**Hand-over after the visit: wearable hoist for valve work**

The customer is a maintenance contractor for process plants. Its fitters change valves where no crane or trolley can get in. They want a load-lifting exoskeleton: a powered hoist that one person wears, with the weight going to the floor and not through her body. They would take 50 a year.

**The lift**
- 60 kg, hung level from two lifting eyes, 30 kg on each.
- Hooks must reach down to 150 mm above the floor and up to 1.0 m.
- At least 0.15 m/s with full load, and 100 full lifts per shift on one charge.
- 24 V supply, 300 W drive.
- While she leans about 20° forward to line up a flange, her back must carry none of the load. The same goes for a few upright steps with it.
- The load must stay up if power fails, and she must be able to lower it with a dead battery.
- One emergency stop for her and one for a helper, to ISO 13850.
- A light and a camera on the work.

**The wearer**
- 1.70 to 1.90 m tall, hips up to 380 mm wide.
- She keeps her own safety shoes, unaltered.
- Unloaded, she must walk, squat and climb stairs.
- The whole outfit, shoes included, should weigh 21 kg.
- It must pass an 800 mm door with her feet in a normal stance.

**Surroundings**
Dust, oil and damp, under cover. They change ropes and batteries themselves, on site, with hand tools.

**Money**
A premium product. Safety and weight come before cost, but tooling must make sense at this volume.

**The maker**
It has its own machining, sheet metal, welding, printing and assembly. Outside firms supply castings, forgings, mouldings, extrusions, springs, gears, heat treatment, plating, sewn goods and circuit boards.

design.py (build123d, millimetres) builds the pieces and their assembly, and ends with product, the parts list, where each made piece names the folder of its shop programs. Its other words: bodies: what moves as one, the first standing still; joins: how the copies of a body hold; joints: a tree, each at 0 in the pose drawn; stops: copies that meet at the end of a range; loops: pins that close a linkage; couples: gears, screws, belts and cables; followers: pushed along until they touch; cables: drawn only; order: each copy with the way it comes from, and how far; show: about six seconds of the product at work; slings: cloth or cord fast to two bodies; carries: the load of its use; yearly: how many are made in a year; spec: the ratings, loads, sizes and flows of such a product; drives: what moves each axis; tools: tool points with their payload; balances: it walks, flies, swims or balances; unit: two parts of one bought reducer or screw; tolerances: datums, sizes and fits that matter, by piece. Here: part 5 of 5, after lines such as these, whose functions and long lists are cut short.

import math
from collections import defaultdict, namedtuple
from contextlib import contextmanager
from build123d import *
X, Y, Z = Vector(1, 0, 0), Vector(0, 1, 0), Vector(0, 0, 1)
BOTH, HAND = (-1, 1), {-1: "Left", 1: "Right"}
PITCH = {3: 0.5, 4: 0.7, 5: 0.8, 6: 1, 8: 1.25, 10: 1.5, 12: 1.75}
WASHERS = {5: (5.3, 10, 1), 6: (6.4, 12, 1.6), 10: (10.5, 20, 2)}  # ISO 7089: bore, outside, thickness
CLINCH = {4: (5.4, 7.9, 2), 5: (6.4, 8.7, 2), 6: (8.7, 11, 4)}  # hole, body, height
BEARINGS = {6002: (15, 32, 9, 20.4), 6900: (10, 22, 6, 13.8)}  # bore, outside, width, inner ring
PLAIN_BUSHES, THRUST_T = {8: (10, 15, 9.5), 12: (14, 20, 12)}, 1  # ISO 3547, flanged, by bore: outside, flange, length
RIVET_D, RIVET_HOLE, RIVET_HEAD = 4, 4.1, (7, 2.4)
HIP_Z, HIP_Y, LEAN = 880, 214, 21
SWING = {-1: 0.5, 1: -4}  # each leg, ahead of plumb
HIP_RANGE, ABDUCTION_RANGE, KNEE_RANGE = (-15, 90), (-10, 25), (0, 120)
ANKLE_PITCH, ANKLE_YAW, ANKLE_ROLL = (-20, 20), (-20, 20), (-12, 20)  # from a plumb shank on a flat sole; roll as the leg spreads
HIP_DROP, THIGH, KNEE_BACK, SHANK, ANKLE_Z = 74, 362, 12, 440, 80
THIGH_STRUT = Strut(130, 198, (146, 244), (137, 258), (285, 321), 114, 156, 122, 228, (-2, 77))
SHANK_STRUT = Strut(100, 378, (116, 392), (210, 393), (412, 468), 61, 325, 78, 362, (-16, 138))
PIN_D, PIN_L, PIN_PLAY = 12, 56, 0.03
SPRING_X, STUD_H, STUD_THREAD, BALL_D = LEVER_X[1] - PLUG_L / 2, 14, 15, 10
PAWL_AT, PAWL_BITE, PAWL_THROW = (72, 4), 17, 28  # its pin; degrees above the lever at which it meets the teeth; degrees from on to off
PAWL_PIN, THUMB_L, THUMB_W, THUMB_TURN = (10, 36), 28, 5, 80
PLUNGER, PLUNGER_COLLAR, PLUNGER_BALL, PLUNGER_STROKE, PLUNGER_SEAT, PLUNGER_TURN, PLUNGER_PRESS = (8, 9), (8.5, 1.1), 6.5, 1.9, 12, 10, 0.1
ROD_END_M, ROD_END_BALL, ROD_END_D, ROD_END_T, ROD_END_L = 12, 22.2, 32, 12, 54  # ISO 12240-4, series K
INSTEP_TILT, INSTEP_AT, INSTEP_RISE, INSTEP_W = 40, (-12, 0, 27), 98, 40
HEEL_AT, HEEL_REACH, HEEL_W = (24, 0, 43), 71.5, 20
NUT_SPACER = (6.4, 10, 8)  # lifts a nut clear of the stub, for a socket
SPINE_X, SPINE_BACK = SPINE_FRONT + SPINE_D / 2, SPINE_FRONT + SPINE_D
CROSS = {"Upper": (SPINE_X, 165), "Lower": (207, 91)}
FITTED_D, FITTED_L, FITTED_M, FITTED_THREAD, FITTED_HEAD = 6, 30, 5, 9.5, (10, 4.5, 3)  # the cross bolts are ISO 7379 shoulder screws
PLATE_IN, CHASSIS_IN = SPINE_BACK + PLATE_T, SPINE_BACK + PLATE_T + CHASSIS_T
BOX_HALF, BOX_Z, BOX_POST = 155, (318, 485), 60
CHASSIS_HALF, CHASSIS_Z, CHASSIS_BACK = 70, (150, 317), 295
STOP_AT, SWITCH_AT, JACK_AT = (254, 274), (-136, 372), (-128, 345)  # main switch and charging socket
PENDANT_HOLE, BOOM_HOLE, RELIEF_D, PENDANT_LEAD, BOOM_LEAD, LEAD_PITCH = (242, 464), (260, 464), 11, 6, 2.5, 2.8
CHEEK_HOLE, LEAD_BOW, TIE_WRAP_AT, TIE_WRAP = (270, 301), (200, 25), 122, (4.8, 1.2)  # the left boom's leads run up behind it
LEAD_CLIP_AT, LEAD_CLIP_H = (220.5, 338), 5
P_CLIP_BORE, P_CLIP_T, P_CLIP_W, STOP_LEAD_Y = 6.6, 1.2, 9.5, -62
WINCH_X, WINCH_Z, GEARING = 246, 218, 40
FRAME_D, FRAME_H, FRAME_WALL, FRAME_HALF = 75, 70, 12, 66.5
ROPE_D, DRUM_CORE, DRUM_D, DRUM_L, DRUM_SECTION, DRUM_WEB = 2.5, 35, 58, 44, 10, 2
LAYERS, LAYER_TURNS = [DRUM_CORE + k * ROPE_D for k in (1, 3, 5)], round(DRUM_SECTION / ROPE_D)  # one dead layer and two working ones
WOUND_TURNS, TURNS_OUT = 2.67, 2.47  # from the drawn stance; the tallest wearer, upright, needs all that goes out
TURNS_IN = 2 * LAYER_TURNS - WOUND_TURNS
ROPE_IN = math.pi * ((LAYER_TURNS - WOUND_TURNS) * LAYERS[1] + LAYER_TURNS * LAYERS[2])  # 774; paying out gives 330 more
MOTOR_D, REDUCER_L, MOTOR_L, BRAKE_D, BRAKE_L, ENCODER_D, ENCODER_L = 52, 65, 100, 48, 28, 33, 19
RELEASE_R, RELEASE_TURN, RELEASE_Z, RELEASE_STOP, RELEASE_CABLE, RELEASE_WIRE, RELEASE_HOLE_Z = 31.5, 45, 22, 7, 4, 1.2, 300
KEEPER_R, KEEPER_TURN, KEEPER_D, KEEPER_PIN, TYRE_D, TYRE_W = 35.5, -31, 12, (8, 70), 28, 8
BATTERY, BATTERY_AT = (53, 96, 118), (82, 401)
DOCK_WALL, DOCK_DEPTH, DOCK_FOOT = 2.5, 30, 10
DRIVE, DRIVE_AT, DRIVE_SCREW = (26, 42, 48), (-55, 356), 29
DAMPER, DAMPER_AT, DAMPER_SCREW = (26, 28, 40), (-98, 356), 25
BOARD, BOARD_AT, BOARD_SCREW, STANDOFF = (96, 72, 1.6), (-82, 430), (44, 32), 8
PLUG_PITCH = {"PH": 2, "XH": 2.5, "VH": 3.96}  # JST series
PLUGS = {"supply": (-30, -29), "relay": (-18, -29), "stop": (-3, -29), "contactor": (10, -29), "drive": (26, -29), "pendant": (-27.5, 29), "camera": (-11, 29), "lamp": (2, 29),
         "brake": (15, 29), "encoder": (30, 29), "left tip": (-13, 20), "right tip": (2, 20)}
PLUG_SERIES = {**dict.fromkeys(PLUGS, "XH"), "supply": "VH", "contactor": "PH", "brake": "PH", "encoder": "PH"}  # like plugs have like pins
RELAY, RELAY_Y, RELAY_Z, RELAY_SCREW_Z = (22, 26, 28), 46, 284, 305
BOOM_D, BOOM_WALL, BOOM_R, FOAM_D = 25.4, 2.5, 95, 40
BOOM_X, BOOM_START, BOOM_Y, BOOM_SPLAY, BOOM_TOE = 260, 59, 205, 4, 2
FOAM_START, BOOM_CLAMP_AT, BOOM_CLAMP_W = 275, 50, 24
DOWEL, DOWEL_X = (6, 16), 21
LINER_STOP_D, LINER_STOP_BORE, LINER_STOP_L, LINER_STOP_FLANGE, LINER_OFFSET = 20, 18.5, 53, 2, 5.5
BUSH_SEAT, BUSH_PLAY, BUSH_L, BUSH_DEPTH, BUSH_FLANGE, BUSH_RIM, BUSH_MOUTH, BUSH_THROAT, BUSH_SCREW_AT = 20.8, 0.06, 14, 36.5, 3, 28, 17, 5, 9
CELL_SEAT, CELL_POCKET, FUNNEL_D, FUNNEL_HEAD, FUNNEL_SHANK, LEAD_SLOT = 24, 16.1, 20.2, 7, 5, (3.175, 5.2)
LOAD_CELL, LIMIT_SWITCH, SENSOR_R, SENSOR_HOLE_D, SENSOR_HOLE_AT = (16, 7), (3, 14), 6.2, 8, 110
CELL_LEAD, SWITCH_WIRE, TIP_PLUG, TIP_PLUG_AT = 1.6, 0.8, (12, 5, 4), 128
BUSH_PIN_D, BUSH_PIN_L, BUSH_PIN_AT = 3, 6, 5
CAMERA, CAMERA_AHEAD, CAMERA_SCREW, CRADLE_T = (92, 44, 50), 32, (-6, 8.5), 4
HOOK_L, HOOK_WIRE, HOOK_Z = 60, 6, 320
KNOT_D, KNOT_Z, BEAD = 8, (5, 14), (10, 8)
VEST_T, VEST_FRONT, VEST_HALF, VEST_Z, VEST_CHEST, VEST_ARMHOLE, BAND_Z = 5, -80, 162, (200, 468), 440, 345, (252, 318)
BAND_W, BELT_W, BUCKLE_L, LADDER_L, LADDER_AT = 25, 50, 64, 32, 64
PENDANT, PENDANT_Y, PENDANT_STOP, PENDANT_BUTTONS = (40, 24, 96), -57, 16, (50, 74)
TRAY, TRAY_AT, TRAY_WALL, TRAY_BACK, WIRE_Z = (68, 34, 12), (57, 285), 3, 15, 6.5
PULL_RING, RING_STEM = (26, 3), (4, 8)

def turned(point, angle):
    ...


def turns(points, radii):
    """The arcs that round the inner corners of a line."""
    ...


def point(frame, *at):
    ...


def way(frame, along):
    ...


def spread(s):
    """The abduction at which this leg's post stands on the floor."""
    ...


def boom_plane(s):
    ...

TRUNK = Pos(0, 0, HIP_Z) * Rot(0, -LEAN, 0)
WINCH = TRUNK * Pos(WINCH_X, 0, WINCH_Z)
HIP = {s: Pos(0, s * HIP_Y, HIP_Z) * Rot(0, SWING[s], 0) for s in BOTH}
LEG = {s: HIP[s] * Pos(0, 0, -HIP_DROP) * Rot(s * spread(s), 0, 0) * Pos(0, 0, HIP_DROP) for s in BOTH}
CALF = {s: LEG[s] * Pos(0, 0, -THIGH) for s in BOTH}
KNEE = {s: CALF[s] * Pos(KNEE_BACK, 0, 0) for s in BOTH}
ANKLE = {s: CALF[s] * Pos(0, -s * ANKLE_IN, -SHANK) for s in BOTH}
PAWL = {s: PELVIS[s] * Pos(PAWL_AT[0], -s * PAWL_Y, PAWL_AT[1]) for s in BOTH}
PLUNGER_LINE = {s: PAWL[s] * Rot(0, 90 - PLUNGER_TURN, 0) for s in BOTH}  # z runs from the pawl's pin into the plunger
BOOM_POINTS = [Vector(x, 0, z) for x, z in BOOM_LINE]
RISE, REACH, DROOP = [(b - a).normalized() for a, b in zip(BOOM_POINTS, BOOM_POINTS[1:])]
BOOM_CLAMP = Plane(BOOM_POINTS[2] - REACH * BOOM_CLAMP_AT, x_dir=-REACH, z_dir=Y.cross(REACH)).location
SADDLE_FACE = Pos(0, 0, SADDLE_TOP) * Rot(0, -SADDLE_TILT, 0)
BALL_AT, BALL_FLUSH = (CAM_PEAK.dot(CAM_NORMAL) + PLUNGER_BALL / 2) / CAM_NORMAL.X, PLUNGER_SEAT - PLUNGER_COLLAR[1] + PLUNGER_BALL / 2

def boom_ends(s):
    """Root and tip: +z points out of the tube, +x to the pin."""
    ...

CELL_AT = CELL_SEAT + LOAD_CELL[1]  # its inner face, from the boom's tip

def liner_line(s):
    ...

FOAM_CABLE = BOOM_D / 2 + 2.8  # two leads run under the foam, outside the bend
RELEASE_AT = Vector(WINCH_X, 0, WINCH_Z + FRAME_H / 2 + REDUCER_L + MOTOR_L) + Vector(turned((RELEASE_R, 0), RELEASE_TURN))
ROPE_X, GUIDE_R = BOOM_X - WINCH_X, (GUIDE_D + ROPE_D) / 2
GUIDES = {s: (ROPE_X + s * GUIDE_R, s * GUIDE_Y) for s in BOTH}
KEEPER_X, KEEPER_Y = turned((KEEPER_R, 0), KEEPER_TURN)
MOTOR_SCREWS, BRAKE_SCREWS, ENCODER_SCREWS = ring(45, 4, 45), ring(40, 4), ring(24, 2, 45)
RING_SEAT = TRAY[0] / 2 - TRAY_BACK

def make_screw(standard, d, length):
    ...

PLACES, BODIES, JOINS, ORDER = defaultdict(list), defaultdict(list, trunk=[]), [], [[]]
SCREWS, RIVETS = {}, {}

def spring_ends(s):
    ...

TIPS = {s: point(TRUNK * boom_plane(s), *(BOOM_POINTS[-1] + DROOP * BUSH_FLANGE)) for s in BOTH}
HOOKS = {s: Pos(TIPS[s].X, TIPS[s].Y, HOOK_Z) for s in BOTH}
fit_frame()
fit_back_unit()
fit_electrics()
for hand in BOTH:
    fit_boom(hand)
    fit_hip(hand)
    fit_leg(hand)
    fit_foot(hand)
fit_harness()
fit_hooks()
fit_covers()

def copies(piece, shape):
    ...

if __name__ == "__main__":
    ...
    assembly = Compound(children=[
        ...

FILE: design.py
        *copies("Set screw M4x20 with nylon patch", make_screw("ISO4026", 4, 20)),  # Set screw M4x20 with nylon patch
        *copies("Cap screw M3x12 with nylon patch", make_screw("ISO4762", 3, 12)),  # Cap screw M3x12 with nylon patch
        *copies("Cap screw M3x25 with nylon patch", make_screw("ISO4762", 3, 25)),  # Cap screw M3x25 with nylon patch
        *copies("Cap screw M3x35 with nylon patch", make_screw("ISO4762", 3, 35)),  # Cap screw M3x35 with nylon patch
        *copies("Cap screw M4x12 with nylon patch", make_screw("ISO4762", 4, 12)),  # Cap screw M4x12 with nylon patch
        *copies("Cap screw M4x16 with nylon patch", make_screw("ISO4762", 4, 16)),  # Cap screw M4x16 with nylon patch
        *copies("Cap screw M4x20 with nylon patch", make_screw("ISO4762", 4, 20)),  # Cap screw M4x20 with nylon patch
        *copies("Cap screw M4x70 with nylon patch", make_screw("ISO4762", 4, 70)),  # Cap screw M4x70 with nylon patch
        *copies("Cap screw M5x16 with nylon patch", make_screw("ISO4762", 5, 16)),  # Cap screw M5x16 with nylon patch
        *copies("Cap screw M5x20 with nylon patch", make_screw("ISO4762", 5, 20)),  # Cap screw M5x20 with nylon patch
        *copies("Cap screw M5x25 with nylon patch", make_screw("ISO4762", 5, 25)),  # Cap screw M5x25 with nylon patch
        *copies("Cap screw M6x12 with nylon patch", make_screw("ISO4762", 6, 12)),  # Cap screw M6x12 with nylon patch
        *copies("Cap screw M6x20 with nylon patch", make_screw("ISO4762", 6, 20)),  # Cap screw M6x20 with nylon patch
        *copies("Button screw M3x8 with nylon patch", make_screw("ISO7380", 3, 8)),  # Button screw M3x8 with nylon patch
        *copies("Button screw M3x10 with nylon patch", make_screw("ISO7380", 3, 10)),  # Button screw M3x10 with nylon patch
        *copies("Button screw M3x20 with nylon patch", make_screw("ISO7380", 3, 20)),  # Button screw M3x20 with nylon patch
        *copies("Button screw M4x6 with nylon patch", make_screw("ISO7380", 4, 6)),  # Button screw M4x6 with nylon patch
        *copies("Button screw M4x8 with nylon patch", make_screw("ISO7380", 4, 8)),  # Button screw M4x8 with nylon patch
        *copies("Button screw M4x10 with nylon patch", make_screw("ISO7380", 4, 10)),  # Button screw M4x10 with nylon patch
        *copies("Button screw M4x12 with nylon patch", make_screw("ISO7380", 4, 12)),  # Button screw M4x12 with nylon patch
        *copies("Button screw M5x12 with nylon patch", make_screw("ISO7380", 5, 12)),  # Button screw M5x12 with nylon patch
        *copies("Button screw M5x16 with nylon patch", make_screw("ISO7380", 5, 16)),  # Button screw M5x16 with nylon patch
        *copies("Button screw M5x20 with nylon patch", make_screw("ISO7380", 5, 20)),  # Button screw M5x20 with nylon patch
        *copies("Button screw M6x12 with nylon patch", make_screw("ISO7380", 6, 12)),  # Button screw M6x12 with nylon patch
        *copies("Button screw M6x40 with nylon patch", make_screw("ISO7380", 6, 40)),  # Button screw M6x40 with nylon patch
        *copies("Button screw M6x50 with nylon patch", make_screw("ISO7380", 6, 50)),  # Button screw M6x50 with nylon patch
        *copies("Button screw M8x16 with nylon patch", make_screw("ISO7380", 8, 16)),  # Button screw M8x16 with nylon patch
        *copies("Button screw M10x55 with nylon patch", make_screw("ISO7380", 10, 55)),  # Button screw M10x55 with nylon patch
    ])


# ---------------------------------------------------------------- the product

BLACK, GREY, TAN, BRIGHT = "black paint", "#3c3d42 paint", "#a8915e anodised aluminium", "aluminium"
BLACK_ANODISED, YELLOW, YELLOW_PAINT = "#1c1c1e anodised aluminium", "#dcd420 plastic", "#dcd420 paint"
STEEL, SHEET, ALLOY, STRONG, EXTRUDED = "structural steel S355", "aluminium 5052-H32", "aluminium 6061-T6", "aluminium 7075-T6", "aluminium 6063-T6"
MADE = {
    (STEEL, BLACK): ["Spine", "Crush tube", "Spine stub", "Cross sleeve", "Hip lever", "Left upper pelvic tube", "Left lower pelvic tube", "Right upper pelvic tube", "Right lower pelvic tube",
                     "Left boom", "Right boom", "Boom flange", "Stirrup"],
    (SHEET, BLACK): ["Back plate", "Winch chassis", "Lower cover"],
    (ALLOY, BLACK): ["Strap plate", "Harness plate", "Sole plate"],
    (SHEET, GREY): ["Upper cover", "Battery door", "Boom stay"],
    (STRONG, TAN): ["Hip eye", "Knee eye", "Hip yoke", "Thigh block", "Shank yoke"],
    (STRONG, BRIGHT): ["Left hip cheek", "Right hip cheek", "Left knee cheek", "Right knee cheek"],
    (ALLOY, BRIGHT): ["Winch frame", "Drum", "Guide roller", "Liner stop", "Chassis tie"],
    (ALLOY, BLACK_ANODISED): ["Pivot cap", "Sleeve collar", "Lever plug", "Ankle block", "Foot post", "Rope bush", "Inner hip cap"],
    (ALLOY, YELLOW_PAINT): ["Abduction cap", "Clamp plate"],
    (STEEL, "#1c1c1e zinc steel"): ["Thigh outer tube"],
    (EXTRUDED, BLACK_ANODISED): ["Shank outer tube"],
    (EXTRUDED, BRIGHT): ["Thigh inner tube", "Shank inner tube"],
    ("alloy steel 42CrMo4", "blackened steel"): ["Pivot shaft", "Abduction pin", "Drum axle", "Hip ratchet", "Hip pawl"],
    ("stainless steel 303", "stainless steel"): ["Nose spacer", "Stud spacer", "Ankle spacer"],
    ("mild steel S235", "zinc steel"): ["Nut bar"],
    ("acetal (POM)", "black plastic"): ["Keeper roller", "Liner funnel"],
    ("rubber NBR", "black rubber"): ["Stop pad", "Post sole", "Stirrup tread"],
    ("foam", "black foam"): ["Cuff pad", "Battery pad", "Back pad", "Belt pad", "Lumbar pad", "Pinch tyre"],  # the tyres are microcellular polyurethane
    ("fabric", "black fabric"): ["Vest", "Belt", "Thigh strap", "Instep strap", "Instep pad", "Heel strap", "Shoulder strap", "Plate pad", "Lead loop"],
    ("fabric", "#47474b fabric"): ["Vest band", "Shoulder band", "Belt band", "Seat strap"],
    ("PETG", YELLOW): ["Left knee guard", "Right knee guard", "Hip shield", "Thigh cuff", "Camera cradle"],
    ("PETG", "black plastic"): ["Clamp saddle", "Clamp cap", "Camera block", "Camera block cap", "Release tray", "Left pawl housing", "Right pawl housing"],
    ("FR4", "green"): ["Control board"]}


def bought(name, grams, finish, material, threads=()):
    return {"bought": name, "grams": grams, "finish": finish, "material": material, **({"threads": list(threads)} if threads else {})}


def thread(d, at, along, length, male=False, pitch=None):
    return {"male": male, "d": d, "pitch": pitch or PITCH[d], "from": at, "to": Vector(at) + along * length}


MOTOR_NAME = "brushless motor 52 mm, 24 V 300 W, 0.8 N m at 3600 rpm, with Hall sensors and flatted shaft"
REDUCER_NAME = "planetary reducer 52 mm, 40:1, 30 N m, with keyed 12 mm shaft"
BRAKE_NAME = "spring-applied brake 24 V 8 W, 1 N m, with hand release for a Bowden cable"
PENDANT_NAME = "hoist pendant with latching 30 mm emergency stop of two normally closed contacts, 24 V 3 A, two hold-to-run buttons and belt clip"
SPRING_NAME = "gas spring 8/18, 100 mm stroke, 288 between centres, 800 N, with two 10 mm ball ends on M8 studs"
PLUNGER_NAME = "spring plunger {} x {}, smooth with collar, ball {}, stroke {}, 11 to 25 N".format(*PLUNGER, PLUNGER_BALL, PLUNGER_STROKE)
ROD_END_NAME = "rod end M12, ISO 12240-4 K, lined, with misalignment spacers for a 10 mm bolt"
BOUGHT = {
    "Motor stator": bought(MOTOR_NAME, 620, BLACK, "steel", [thread(3, (x, y, MOTOR_L), -Z, 9) for x, y in BRAKE_SCREWS]),
    "Motor rotor": bought(MOTOR_NAME, 280, "steel", "steel"),
    "Reducer": bought(REDUCER_NAME, 440, "steel", "steel", [thread(3, (x, y, REDUCER_L), -Z, 9) for x, y in MOTOR_SCREWS]),
    "Reducer output": bought(REDUCER_NAME, 170, "steel", "steel"),
    "Reducer pinion": bought(REDUCER_NAME, 12, "steel", "steel"),
    "Brake": bought(BRAKE_NAME, 230, "zinc steel", "steel", [thread(3, (x, y, BRAKE_L), -Z, 8) for x, y in ENCODER_SCREWS]),
    "Brake disc": bought(BRAKE_NAME, 20, "blackened steel", "steel"),
    "Brake hub": bought(BRAKE_NAME, 6, "steel", "steel"),
    "Encoder": bought("multi-turn absolute encoder 5 V, SSI, self-powered count", 30, "black plastic", "PA6"),
    "Load cell": bought("through-hole force sensor 16 x 6, 1 kN, 5 V, output 0.5 to 4.5 V", 8, "stainless steel", "stainless steel 304"),
    "Limit switch": bought("Hall switch 3 mm, 5 V, opens at a magnet", 0.5, "stainless steel", "stainless steel 304"),
    "Stop bead": bought("rubber-coated ring magnet 10 x 8", 3, "#c9bd7c plastic", "steel"),
    "Battery": bought("slide-in lithium-ion battery 24 V 9 Ah, 30 A, with protection board and thermistor", 1100, "#2a5caa plastic", "PVC"),
    "Battery dock": bought("slide-in battery holder with blade contacts, 40 A", 55, "black plastic", "PA6"),
    "Thumb screw": bought("knurled thumb screw DIN 653 M4x8", 6, "blackened steel", "steel", [thread(4, (0, 0, 0), -Z, 8, True)]),
    "Socket cap": bought("rubber dust cap 5.5", 0.5, "black rubber", "rubber"),
    "Spine plug": bought("ribbed tube insert 50.8 x 25.4", 6, "black plastic", "LDPE"),
    **{piece: bought("flanged plain bush ISO 3547 {} x {} x {}, steel-backed PTFE".format(d, *PLAIN_BUSHES[d][::2]), grams, "steel", "steel")
       for piece, d, grams in (("Abduction bush", PIN_D, 4.5), ("Roller bush", KEEPER_PIN[0], 2.5))},
    "Motor drive": bought("four-quadrant brushless motor driver 24 V, 15 A, 25 A peak, with regeneration clamp, ready contact and current output", 90, BLACK_ANODISED, "aluminium"),
    "Contactor": bought("relay contactor 40 A, coil 24 V 1.6 W", 35, "black plastic", "PA6"),
    "Braking relay": bought("dynamic braking relay, coil 24 V 1 W, two normally closed 20 A contacts, with three 0.22 ohm 10 W resistors", 55, "black plastic", "PA6"),
    "Release ring": bought(f"pull ring {PULL_RING[0]}, swaged on the {RELEASE_WIRE} mm wire of a {RELEASE_CABLE} mm Bowden cable", 5, "#b01818 paint", "steel"),
    "Tip plug": bought("keyed wire-to-wire plug and socket, 1 mm pitch, four ways, 1 A", 0.5, "black plastic", "PA6"),
    "Lead clip": bought(f"self-adhesive cable clip for {PENDANT_LEAD} mm", 1, "black plastic", "PA6"),
    "P-clip": bought(f"cable P-clip {P_CLIP_BORE} for M4", 1, "black plastic", "PA6"),
    "Cable tie": {**bought(f"cable tie {TIE_WRAP[0]} x 160", 1, "black plastic", "PA6"), "flexible": True},
    "Fuse holder": bought("mini blade fuses 25 A, 5 A and 2 A in a three-way holder", 28, "black plastic", "PA6"),
    "Stop button": bought("emergency stop button 16 mm, latching, two normally closed contacts, 24 V 3 A", 18, "#b01818 plastic", "PA6", [thread(16, (0, 0, 0), -Z, 12, True, 1)]),
    "Stop button nut": bought("panel nut M16x1", 2, "black plastic", "PA6", [thread(16, (0, 0, 0), Z, 3, pitch=1)]),
    "Pendant": bought(PENDANT_NAME, 80, "black plastic", "ABS"),
    "Pendant stop button": bought(PENDANT_NAME, 18, "#b01818 plastic", "PA6"),
    "Camera": bought("action camera 5 V 2 W in waterproof case with M4 socket", 170, "#8d8f9a plastic", "PC", [thread(4, (*CAMERA_SCREW, 0), Z, 10)]),
    "Lamp": bought("LED work lamp 5 V 3 W with M4 socket", 105, "#9a9a9e paint", "aluminium", [thread(4, (0, 0, 0), Z, 10)]),
    "Reflector": bought("self-adhesive amber reflector 100 x 38", 22, "#f06414 plastic", "acrylic"),
    **{f"{name} strain relief": bought(f"snap-in strain relief grommet for {d:g} mm {kind}, {RELIEF_D} mm hole", 1, "black plastic", "PA6")
       for name, d, kind in (("Boom", BOOM_LEAD, "twin cable"), ("Cheek", BOOM_LEAD, "twin cable, 3 mm panel"), ("Pendant", PENDANT_LEAD, "cable"))},
    "Release grommet": bought(f"snap-in strain relief grommet for {RELEASE_CABLE} mm cable, 3 mm panel, {RELIEF_D} mm hole", 1, "black plastic", "PA6"),
    "Stay trim": bought("rubber edge trim for 3 mm sheet, cut to 35", 1, "black rubber", "rubber"),
    "Spring pin": bought(f"spring pin ISO 8752 {BUSH_PIN_D} x {BUSH_PIN_L}", 0.2, "blackened steel", "spring steel"),
    "Cross bolt": bought(f"shoulder screw ISO 7379 {FITTED_D} f9 x {FITTED_L}, M{FITTED_M}, 12.9", 10.5, "blackened steel", "steel", [thread(FITTED_M, (0, 0, -FITTED_L), -Z, FITTED_THREAD, True)]),
    "Wide washer": bought("large washer ISO 7093 M5", 1.5, "blackened steel", "steel"),
    "Nut spacer": bought("spacer sleeve {} x {} x {}".format(*NUT_SPACER), 3, "zinc steel", "steel"),
    "Cover spacer": bought("hexagon spacer M4 x 60, tapped both ends", 6, BRIGHT, "aluminium", [thread(4, (0, 0, 0), Z, BOX_POST)]),
    "Gas spring cylinder": bought(SPRING_NAME, 100, BLACK, "steel"),
    "Gas spring rod": bought(SPRING_NAME, 55, "chrome", "steel"),
    "Ball socket": bought(SPRING_NAME, 15, "zinc steel", "steel"),
    "Ball stud": bought(SPRING_NAME, 16, "zinc steel", "steel", [thread(8, (0, 0, 0), -Z, STUD_THREAD, True)]),
    "Pawl pin": bought("hardened dowel pin DIN 6325 {} x {}".format(*PAWL_PIN), 22, "steel", "bearing steel 100Cr6"),
    "Spring plunger": bought(PLUNGER_NAME, 1, "stainless steel", "stainless steel 304"),
    "Plunger ball": bought(PLUNGER_NAME, 1.1, "stainless steel", "stainless steel 420"),
    "Rod end": bought(ROD_END_NAME, 68, "zinc steel", "steel", [thread(ROD_END_M, (0, 0, -20), -Z, ROD_END_L - 20, True)]),
    "Rod end ball": bought(ROD_END_NAME, 36, "chrome", "steel"),
    "Long sleeve": bought("foam grip tube 25 x 40, cut to 385", 20, "#6b6a68 foam", "foam"),
    "Tip sleeve": bought("foam grip tube 25 x 40, cut to 150", 8, "#6b6a68 foam", "foam"),
    **{f"{HAND[s]} rope liner": {**bought(f"steel-wound Bowden conduit 7 x 4 with filled PTFE lining and ferrules, {HAND[s].lower()} length", 110, "black plastic", "PTFE"), "flexible": True} for s in BOTH},
    "Rope coil": bought("braided HMPE rope 2.5 mm, 6 kN", 4, "#c9bd7c fabric", "cord"),
    "Rope knot": bought("braided HMPE rope 2.5 mm, 6 kN, its knotted end", 1, "#c9bd7c fabric", "cord"),
    "Snap hook": bought("snap hook DIN 5299 C 60 x 6", 27, "stainless steel", "stainless steel 316"),
    "Work shoe": {**bought("the wearer's own safety shoe", 480, "black rubber", "leather"), "prop": True},
    "Instep buckle": bought(f"aluminium quick-release buckle {INSTEP_W}, 4 kN, adjustable at both ends", 32, BRIGHT, "aluminium"),
    **{f"{name} buckle": bought(f"side-release buckle {width}, adjustable at both ends", grams, "black plastic", "acetal (POM)")
       for name, width, grams in (("Heel", HEEL_W, 7), ("Vest", BAND_W, 11), ("Belt", BELT_W, 26))},
    "Ladder lock": bought(f"ladder-lock buckle {BAND_W}", 5, "black plastic", "acetal (POM)"),
    **{piece: {"bought": name} for piece, name in {
        "Main switch": "SWITCH rocker", "Charging socket": "JACK 5.5x2.1", "Socket nut": "ISO4035 M8x1", "Lock nut M4": "ISO10511 M4", "Lock nut M5": "ISO7040 M5", "Lock nut M6": "ISO7040 M6", "Thin nut M12": "ISO4035 M12",
        "Board standoff": f"STANDOFF M3x{STANDOFF}", "Tapping screw": "TAPPING 4.2x19",
        **{piece: "ISO2338 {}x{}".format(*size) for piece, size in (("Keeper pin", KEEPER_PIN), ("Guide pin", KEEPER_PIN), ("Boom dowel", DOWEL))},
        **{f"Clinch nut M{d}": f"CLINCH M{d}" for d in CLINCH},
        **{f"Washer M{d}": f"ISO7089 M{d}" for d in WASHERS},
        **{f"Bearing {number} {which} ring": f"BEARING {number}" for number in BEARINGS for which in ("inner", "outer")}}.items()},
    **{piece: {"bought": f"RIVET {RIVET_D}x{grip:g}", "finish": "blackened steel"} for piece, grip in RIVETS.items()},
    **{piece: {"bought": f"{standard} M{d}x{length}", "finish": "zinc steel"} for piece, (standard, d, length) in SCREWS.items()}}
PIECES = {piece: {"folder": piece.lower().replace(" ", "_"), "material": material, "finish": finish} for (material, finish), names in MADE.items() for piece in names}


def leg_joints(s):
    # The hip's pawl holds the trunk against the payload; it is thumbed off to squat, climb or stride out
    side, n, flexed = HAND[s].lower(), (3 + s) // 2, LEAN + SWING[s]
    tail, nose = spring_ends(s)
    down, across = way(LEG[s], -Z), way(LEG[s], Y)
    # The rod end would pitch further: it is the wearer's ankle that ends this range
    ankle = {"turn": [a + SWING[s] for a in ANKLE_PITCH], "tilt": ANKLE_YAW, "lean": sorted(s * (a - spread(s)) for a in ANKLE_ROLL)}

    def joint(name, kind, on, moves, at, axis, travel, **more):
        return {"name": f"{side} {name}", "type": kind, "on": on if on == "trunk" else f"{side} {on}", "moves": f"{side} {moves}", "at": at, "axis": axis, "range": travel, **more}

    return [
        joint("hip", "hinge", "trunk", "hip", HIP[s].position, Y, [a - flexed for a in HIP_RANGE], holds_by="hand", after={f"{side} pawl": PAWL_THROW}),
        joint("pawl", "hinge", "trunk", "pawl", PAWL[s].position, Y, [0, PAWL_THROW], holds_by=[f"Plunger ball-{n}", f"Hip pawl-{n}"]),
        joint("plunger", "slide", "trunk", "plunger ball", point(PLUNGER_LINE[s], 0, 0, BALL_AT), way(PLUNGER_LINE[s], Z), [BALL_FLUSH - BALL_AT - out for out in (PLUNGER_STROKE, 0)]),
        joint("abduction", "hinge", "hip", "upper thigh", point(HIP[s], 0, 0, -HIP_DROP), way(HIP[s], X * s), [a - spread(s) for a in ABDUCTION_RANGE], holds_by="hand"),
        joint("thigh length", "slide", "upper thigh", "lower thigh", point(LEG[s], 0, 0, -THIGH_STRUT.clamp), down, THIGH_STRUT.travel, holds_by=[f"Clamp plate-{2 * n - 1}", f"Thigh outer tube-{n}"]),
        joint("knee", "hinge", "lower thigh", "upper shank", KNEE[s].position, -across, KNEE_RANGE, holds_by="hand"),
        joint("shank length", "slide", "upper shank", "lower shank", point(CALF[s], 0, 0, -SHANK_STRUT.clamp), down, SHANK_STRUT.travel, holds_by=[f"Clamp plate-{2 * n}", f"Shank outer tube-{n}"]),
        joint("ankle", "ball", "lower shank", "foot", ANKLE[s].position, Y, ankle, holds_by="hand"),
        joint("spring swing", "hinge", "trunk", "cylinder", tail, Y, [-10, 14]),
        joint("spring stroke", "slide", "cylinder", "rod", (tail + nose) / 2, (nose - tail).normalized(), [-60, 5])]


def leg_stops(s):
    side, n, pads = HAND[s].lower(), (3 + s) // 2, 2 + 2 * s
    ends = {j["name"].partition(" ")[2]: j["range"] for j in leg_joints(s)}
    pairs = {"hip": [(f"Stop pad-{pads + 2}", f"Hip eye-{n}"), (f"Stop pad-{pads + 1}", f"Hip eye-{n}")],
             "pawl": [(f"Hip pawl-{n}", f"Hip ratchet-{n}"), (f"Hip pawl-{n}", f"{HAND[s]} pawl housing-1")],
             "abduction": [(f"Thigh block-{n}", f"Hip yoke-{n}")] * 2,
             "knee": [(f"Stop pad-{pads + 3}", f"Knee eye-{n}"), (f"Stop pad-{pads + 4}", f"Knee eye-{n}")]}
    return [{"joint": f"{side} {name}", "at": at, "between": pair} for name in pairs for at, pair in zip(ends[name], pairs[name])]


def along_line(points, radius, wide=()):
    """Cable points on the trunk, with their directions, along a line with rounded corners; wide gives some corners a radius of their own."""
    bends = turns(points, [dict(wide).get(k, radius) for k in range(1, len(points))])
    stations = [(Vector(points[0]), bends[0].into)]
    for t in bends:
        middle = (t.into + t.out).normalized()
        stations += [(t.start, t.into), (Edge.make_tangent_arc(t.start, t.into, t.end) @ 0.5, middle), (t.end, t.out)]
    stations.append((Vector(points[-1]), bends[-1].out))
    kept = [b for a, b in zip([None, *stations], stations) if a is None or (b[0] - a[0]).length > 0.3]
    return [["trunk", point(TRUNK, *at), way(TRUNK, along)] for at, along in kept]


def rope(s):
    """From its section of the drum, round its guide roller and through the boom to its hook."""
    (cx, cy), r, z = GUIDES[s], LAYERS[1] / 2, WINCH_Z + s * LINER_OFFSET
    angle = math.atan2(cy, cx) - math.acos((r + GUIDE_R) / math.hypot(cx, cy))
    x, y = turned((r, 0), math.degrees(angle))
    through = along_line([(WINCH_X + x, y, z), (BOOM_X, y + (x - ROPE_X) / math.tan(angle), z), *liner_line(s)[1:]], BOOM_R, {1: GUIDE_R})
    mouth = ["trunk", point(TRUNK * boom_ends(s)[1], 0, 0, -BUSH_PIN_AT), through[-1][2]]
    hang = [["trunk", TIPS[s], -Z], [f"{HAND[s].lower()} hook", point(HOOKS[s], 0, 0, KNOT_Z[1]), -Z]]
    return {"d": ROPE_D, "finish": "#c9bd7c fabric", "through": [*through, mouth, *hang]}


def lead(d, colour, *points, wide=()):
    return {"d": d, "finish": f"{colour} rubber", "through": along_line(points, 3 * d, wide)}


def plug(name, out, pin=0):
    """A lead's first two points: its socket on the board, and the corner behind it."""
    y, z = BOARD_AT[0] + PLUGS[name][0] + pin * PLUG_PITCH[PLUG_SERIES[name]], BOARD_AT[1] + PLUGS[name][1]
    return (SPINE_BACK + STANDOFF + BOARD[2], y, z), (out, y, z)


def on_case(d, x, z):
    """A point on the left of the motor, brake or encoder."""
    return x, -math.sqrt((d / 2) ** 2 - (x - WINCH_X) ** 2), z


def beside_boom(s, corner, out, aside=0):
    """A corner of a line that keeps its distance from the boom's middle, outside the bend."""
    a, b = (Y.cross(run) for run in (RISE, REACH, DROOP)[corner - 1:corner + 1])
    return point(boom_plane(s), *(BOOM_POINTS[corner] + (a + b) * (out / (1 + a.dot(b))) + Y * aside))


def up_boom(s, k):
    """Through the grommet and under the foam to the boom's crest; k is 1 for the upper of the two leads."""
    (x, z), off = CHEEK_HOLE if s < 0 else BOOM_HOLE, k * LEAD_PITCH / 2
    if s < 0:
        close = (BOOM_D + BOOM_LEAD) / 2
        through, behind = (-52 - off, -130), [(z - WINCH_Z + 4 + off, close), (TIE_WRAP_AT + 12, close), LEAD_BOW, (FOAM_START - 12, FOAM_CABLE)]
    else:
        through, behind = (128, 175), [(z - WINCH_Z + 8 + off, FOAM_CABLE)]
    return [*((x, y, z + off) for y in through), *(point(boom_plane(s), *(RISE * up + Y.cross(RISE) * out - Y * (s * off))) for up, out in behind), beside_boom(s, 1, FOAM_CABLE, -s * off)]


def boom_lead(s, k, inside, beyond):
    points = [*inside, *up_boom(s, k)]
    crest = len(points) - 1
    bow = {crest - 3: 80, crest - 2: 300, crest - 1: 80} if s < 0 else {}
    return lead(BOOM_LEAD, "black", *points, *beyond, wide={crest: BOOM_R + FOAM_CABLE, **bow})


def tip_lead(s, *inside):
    """To lamp or camera."""
    clamp, aside = boom_plane(s) * BOOM_CLAMP, -s * BOOM_LEAD
    entry = [(23, aside, 20), (CAMERA[0] / 2 - CAMERA_AHEAD, aside, 20)] if s < 0 else [(19, aside, 0)]
    return boom_lead(s, 1, inside, [point(clamp, 19, aside, FOAM_CABLE), *(point(clamp * SADDLE_FACE, *p) for p in entry)])


def sensor_lead(s, *inside):
    """To the plug under the foam."""
    return boom_lead(s, -1, inside, [point(boom_plane(s) * BOOM_CLAMP, TIP_PLUG_AT + TIP_PLUG[0] - BOOM_CLAMP_AT, s * LEAD_PITCH / 2, FOAM_CABLE - 0.2)])


def pigtail(s, d, colour, aside, *in_tip):
    """A sensor's own lead: from the plug into the boom, beside the liner, and through the funnel's slot; in_tip gives offset, radius and depth."""
    clamp, tip, hole, start, top = boom_plane(s) * BOOM_CLAMP, boom_ends(s)[1], SENSOR_HOLE_AT - BOOM_CLAMP_AT, TIP_PLUG_AT - BOOM_CLAMP_AT, (BOOM_D + TIP_PLUG[2]) / 2
    outside = [point(clamp, x, s * (aside + y), z) for x, y, z in ((start, TIP_PLUG[1] / 2, top), (hole + 3, 1, top), (hole - 4, 0, SENSOR_R))]
    inside = [point(tip, s * x, -r, -depth) for x, r, depth in ((aside, in_tip[0][1], 60), *in_tip)]
    return lead(d, colour, *outside, beside_boom(s, 2, SENSOR_R, s * aside), *inside, wide={3: BOOM_R + SENSOR_R})


PAST_CELL = (LOAD_CELL[0] + BUSH_SEAT) / 4  # midway between the cell and the boom's reamed bore: 0.8 clear of each
RELAY_FACE, DRIVE_FACE, BATTERY_FOOT, SWITCH_TAGS, JACK_TAGS = CHASSIS_IN + RELAY[0], PLATE_IN + DRIVE[0], BATTERY_AT[1] - BATTERY[2] / 2 - DOCK_FOOT, SPINE_BACK + 17.1, SPINE_BACK + 13
PENDANT_X, FLANK_Y, CLIP_Y, TRAY_Y = VEST_FRONT - PENDANT[1] / 2, -VEST_HALF - 10, -BOX_HALF - LEAD_CLIP_H, VEST_HALF + WIRE_Z
# Each lead is drawn as one cable, whatever its cores, and without its plug
LEADS = {
    "battery to fuse": lead(3.5, "red", (252, 46, BATTERY_FOOT), (252, 46, 293), (RELAY_FACE, 46, 293)),
    "fuse to contactor": lead(3.5, "red", (RELAY_FACE, 53, 289), (281, 53, 289), (281, -53, 289), (RELAY_FACE, -53, 289)),
    "contactor to drive": lead(3.5, "red", (RELAY_FACE, -40, 294), (255, -40, 294), (255, -40, 338), (DRIVE_FACE, -40, 338)),
    "battery return": lead(3.5, "black", (244, 41, BATTERY_FOOT), (244, 41, 309), (281, 41, 309), (281, -47, 309), (258, -47, 309), (258, -47, 338), (DRIVE_FACE, -47, 338)),
    "motor phases": lead(6, "black", (DRIVE_FACE, -66, 350), (260, -66, 350), on_case(MOTOR_D, 260, 350)),
    "Hall sensors": lead(3, "grey", (DRIVE_FACE, -50, 362), (250, -50, 362), on_case(MOTOR_D, 250, 362)),
    "switch feed": lead(2, "red", (RELAY_FACE, 56, 295), (281, 56, 295), (281, -56, 295), (247, -56, 295), (247, -56, 326), (247, -100, 326),
                        *((x, SWITCH_AT[0], SWITCH_AT[1] - 3) for x in (247, SWITCH_TAGS))),
    "board feed": lead(2, "red", *plug("supply", 240, -0.5), *((x, SWITCH_AT[0], SWITCH_AT[1] + 3) for x in (240, SWITCH_TAGS))),
    "board return": lead(2, "black", *plug("supply", 248, 0.5), (248, -72, 343), (DRIVE_FACE, -72, 343)),
    "charging": lead(3.5, "black", (JACK_TAGS, *JACK_AT), (266, *JACK_AT), (266, -62, 335), (266, -62, 310), (288, -62, 310), (288, 0, 310), (288, 38, 283), (RELAY_FACE, 38, 283)),
    "drive control": lead(3, "grey", *plug("drive", 252), (252, -56, 375), (DRIVE_FACE, -56, 375)),
    "contactor coil": lead(2.5, "grey", *plug("contactor", 266), (266, -42, 350), (266, -42, 275), (RELAY_FACE, -42, 275)),

    "braking coil": lead(2.5, "grey", *plug("relay", 254), (254, -103, 368), (PLATE_IN + DAMPER[0], -103, 368)),
    "braking phases": lead(4, "black", (PLATE_IN + DAMPER[0], -98, 358), (254, -98, 358), (254, -72, 358), (DRIVE_FACE, -72, 358)),
    **{f"stop {name}": lead(2.4, "yellow", *plug("stop", 262, 1.5 * k), (262, off - 78, 350), (252, STOP_LEAD_Y + off, 322), *((x, STOP_LEAD_Y + off, STOP_AT[1] + off) for x in (252, 284)),
                            (284, 31, STOP_AT[1] + off), *((STOP_AT[0], y, STOP_AT[1] + 3 * k) for y in (31, CHASSIS_HALF - 28))) for name, k in (("A", -1), ("B", 1)) for off in [k * LEAD_PITCH / 2]},
    "encoder": lead(3, "grey", *plug("encoder", WINCH_X), on_case(ENCODER_D, WINCH_X, 452)),
    "brake": lead(2.5, "grey", *plug("brake", 252), (252, -50, 432), on_case(BRAKE_D, 252, 432)),
    "lamp": tip_lead(1, *plug("lamp", BOOM_HOLE[0]), (BOOM_HOLE[0], -55, 475), (BOOM_HOLE[0], 110, 475)),
    "camera": tip_lead(-1, *plug("camera", 270), (270, -91, 420), (270, -53.4, 345)),
    "left tip": sensor_lead(-1, *plug("left tip", 266), (270, -80, 410), (270, -50.6, 346)),
    "right tip": sensor_lead(1, *plug("right tip", BOOM_HOLE[0]), (BOOM_HOLE[0], -50, 472), (BOOM_HOLE[0], 109, 472)),
    **{f"{HAND[s].lower()} cell": pigtail(s, CELL_LEAD, "black", -1.2, (0, SENSOR_R, 48), (0, SENSOR_R, CELL_AT)) for s in BOTH},
    **{f"{HAND[s].lower()} limit {colour}": pigtail(s, SWITCH_WIRE, colour, 1 + x, (x, PAST_CELL, 48), (x, PAST_CELL, CELL_SEAT - 2), *((x, SENSOR_R, LIMIT_SWITCH[1] + run) for run in (2, 0)))
       for s in BOTH for colour, x in (("red", -0.9), ("yellow", 0), ("black", 0.9))},
    "pendant": lead(PENDANT_LEAD, "black", *plug("pendant", PENDANT_HOLE[0]), (PENDANT_HOLE[0], -135, PENDANT_HOLE[1]), (PENDANT_HOLE[0], -188, PENDANT_HOLE[1]), (LEAD_CLIP_AT[0] - 3, CLIP_Y - 4, 410),
                    (LEAD_CLIP_AT[0], CLIP_Y, 356), (LEAD_CLIP_AT[0], CLIP_Y, 310), (140, FLANK_Y, 130), (-10, FLANK_Y, 130), (PENDANT_X, PENDANT_Y, 180),
                    (PENDANT_X, PENDANT_Y, VEST_CHEST + 6 - PENDANT[2]), wide={4: 60, 5: 100, 6: 80, 7: 60, 8: 80, 9: 50})}
RELEASE = [  # the brake's Bowden cable: its conduit, and the bare wire at each end
    lead(RELEASE_CABLE, "black", RELEASE_AT, (RELEASE_AT.X, RELEASE_AT.Y, RELEASE_HOLE_Z), (RELEASE_AT.X, TRAY_Y - 20, RELEASE_HOLE_Z), (130, TRAY_Y, TRAY_AT[1]),
         (TRAY_AT[0] + TRAY[0] / 2 - 10, TRAY_Y, TRAY_AT[1]), wide={1: 30, 2: 60, 3: 100}),
    *({"d": RELEASE_WIRE, "finish": "steel", "through": [["trunk", point(TRUNK, *(start + along * run)), way(TRUNK, along)] for run in (0, length)]}
      for start, along, length in ((RELEASE_AT, Z, RELEASE_Z + 1.5), (Vector(TRAY_AT[0] + RING_SEAT, TRAY_Y, TRAY_AT[1]), X, TRAY_BACK - 10)))]


def stride(seconds, left, right):
    """Each leg: hip, knee, ankle and abduction."""
    legs = {f"{HAND[s].lower()} {name}": angle for s, leg in zip(BOTH, (left, right)) for name, angle in zip(("hip", "knee", "ankle.turn", "abduction", "ankle.lean"), (*leg, s * leg[3]))}
    return {"move": legs, "seconds": seconds}


def pawls(angle):
    return {"move": {f"{HAND[s].lower()} pawl": angle for s in BOTH}, "seconds": 0.3}


STANDING, RAISED, AHEAD, BEHIND, ASIDE = (0, 0, 0, 0), (36, 52, 16, 2), (18, 4, -12, 0), (-10, 4, 14, 0), (0, 0, 0, 8)
ROPE_A_DEGREE = ROPE_IN / (360 * TURNS_IN)
WINCH_RANGE = (-360 * TURNS_IN, min(360 * TURNS_OUT, (HOOK_Z - HOOK_L) / ROPE_A_DEGREE))  # in the drawn stance the hooks reach the floor first
LIFT = round(-620 / ROPE_A_DEGREE)

product = {
    "name": "ExoHeaver load-lifting exoskeleton",
    "yearly": 50,
    "pieces": {**PIECES, **BOUGHT},
    "bodies": BODIES,
    "joins": JOINS,
    "tolerances": {"together": [["Cross sleeve", f"{HAND[s]} {level.lower()} pelvic tube"] for s in BOTH for level in CROSS]},
    "joints": [*leg_joints(-1), *leg_joints(1),
               {"name": "winch", "type": "hinge", "on": "trunk", "moves": "drum", "at": WINCH.position, "axis": way(TRUNK, Z), "range": WINCH_RANGE},
               {"name": "keeper", "type": "hinge", "on": "trunk", "moves": "keeper", "at": point(WINCH, KEEPER_X, KEEPER_Y, 0), "axis": way(TRUNK, Z)},
               {"name": "winch rotor", "type": "hinge", "on": "trunk", "moves": "rotor", "at": point(WINCH, 0, 0, FRAME_H / 2 + REDUCER_L + MOTOR_L / 2), "axis": way(TRUNK, Z)},
               *({"name": f"{HAND[s].lower()} guide", "type": "hinge", "on": "trunk", "moves": f"{HAND[s].lower()} guide roller", "at": point(WINCH, *GUIDES[s], 0), "axis": way(TRUNK, Z)} for s in BOTH),
               *({"name": f"{HAND[s].lower()} hoist", "type": "cord", "on": "trunk", "moves": f"{HAND[s].lower()} hook", "at": TIPS[s], "axis": -Z, "range": [a * ROPE_A_DEGREE for a in WINCH_RANGE]} for s in BOTH)],
    "stops": [*leg_stops(-1), *leg_stops(1)],
    "loops": [{"between": [f"{HAND[s].lower()} rod", f"{HAND[s].lower()} hip"], "at": spring_ends(s)[1], "axis": Y, "type": "ball"} for s in BOTH],
    "couples": [{"follows": "winch rotor", "drive": "winch", "ratio": GEARING, "between": ["Reducer pinion-1", "Reducer output-1"], "unit": True},
                {"follows": "keeper", "drive": "winch", "between": ["Pinch tyre-2", "Rope coil-2"], "friction": True},
                *({"follows": f"{HAND[s].lower()} hoist", "drive": "winch", "ratio": ROPE_A_DEGREE, "drum": "Drum-1"} for s in BOTH)],
    "followers": [{"joint": f"{HAND[s].lower()} plunger", "between": [f"Plunger ball-{n}", f"Hip pawl-{n}"], "toward": -1} for n, s in enumerate(BOTH, 1)],
    "slings": [["Seat strap-1", "left hip", "right hip"]],
    # On the top layer, 47.5 across, 60 kg gives 14 N m at the drum; hoisting takes 21.1 with a friction of 0.1 in the liners, and 22 with the rollers; the drive limits its current at 30
    # The rope runs at 200 mm/s on the second layer and 224 on the third; the flanges stand 4 above the full coil
    "drives": [{"joint": "winch", "by": ["Motor stator-1", "Motor rotor-1"], "rated": 24, "peak": 30, "speed": 540, "brake": True}],
    "tools": [{"on": f"Snap hook-{(3 + s) // 2}", "at": point(HOOKS[s], 0, 0, HOOK_WIRE - HOOK_L), "payload_kg": 30} for s in BOTH],
    "balances": True,
    # Rails
    #   24 V power, 25 A: battery > dock > 25 A fuse > contactor > motor drive, on 2.5 mm2 wire; the return goes straight to the dock
    #   24 V control, 1.5 A: dock > 2 A fuse > main switch > board J1, on 0.5 mm2 wire
    #   24 V charging, 3 A: charging socket > 5 A fuse > dock, on 0.75 mm2 wire
    #   24 V safe, 0.45 A: feeds the coils of contactor, brake and braking relay. Each stop button (J2, J5) has one contact in their feed, channel A, and one in their return, channel B:
    #     a bridge across one leaves the other, and one between them blows the fuse. The controller reads both, and after each switching on runs only once it has seen both open and shut
    #     The pendant's lead is screened PUR, 7 x 0.25 mm2, with the screen earthed; the run buttons get 5 V test pulses, so a core crushed onto 24 V or earth is no command
    #   5 V, 2 A: converter U1 on the board, for controller, encoder, load cells, limit switches, lamp and camera
    # Loads
    #   motor, 15 A and 25 A peak: motor drive, by "motor phases" (3 x 2.5 mm2) and "Hall sensors"; "drive control" takes commands from J4, and brings back its ready contact and current
    #   brake, 0.33 A: Q1 and Q3 in series, J8, "brake"; only the drive's ready contact can turn Q3 on; contactor coil, 0.07 A: Q2, J3, "contactor coil"
    #   braking relay, 0.04 A: Q4 and Q3 in series, J13, "braking coil". Unless the drive is running, it shorts the motor through its resistors by "braking phases":
    #     with the brake freed by the ring, 60 kg then sinks at 40 mm/s (6.4 A, 24 W), with or without a battery
    #   encoder: J9, "encoder"; pendant: J5, "pendant"; stop button: J2, "stop A" and "stop B"; lamp: J7, "lamp"; camera: J6, "camera"
    #   load cells and limit switches: J11 and J12, "left tip" and "right tip" to the tip plugs, then the three-core "cell" lead and the three "limit" wires
    # Limits
    #   the absolute encoder slows the last half turn each way (75 at the top) to 30 mm/s, and ends hoisting on a full drum, and paying out with the dead layer still on it; either limit switch ends hoisting too
    #   hoisting stops at 370 N on either rope (a boom yields at 720), and under a fifth of the charge
    #   a slack rope never blocks paying out: it runs at full speed while both ropes pull 5 N or more (16 counts of the 12-bit converter; a load, or the hands that lead the hooks down),
    #     and at 60 mm/s while either hangs empty, which the pinch tyres then feed out
    "cables": [rope(-1), rope(1), *LEADS.values(), *RELEASE],
    "carries": [{"on": [f"Snap hook-{n}"], "newtons": 294} for n in (1, 2)],
    "order": ORDER[0],
    "show": [{"move": {"winch": LIFT}, "seconds": 3}, pawls(PAWL_THROW),
             stride(0.6, RAISED, STANDING), stride(0.5, AHEAD, BEHIND), stride(0.6, STANDING, RAISED), stride(0.6, ASIDE, ASIDE), stride(0.5, STANDING, STANDING),
             pawls(0), {"move": {"winch": 0}, "seconds": 3}],
    "spec": {"grams": 21000, "volts": 24, "watts": 300},
}
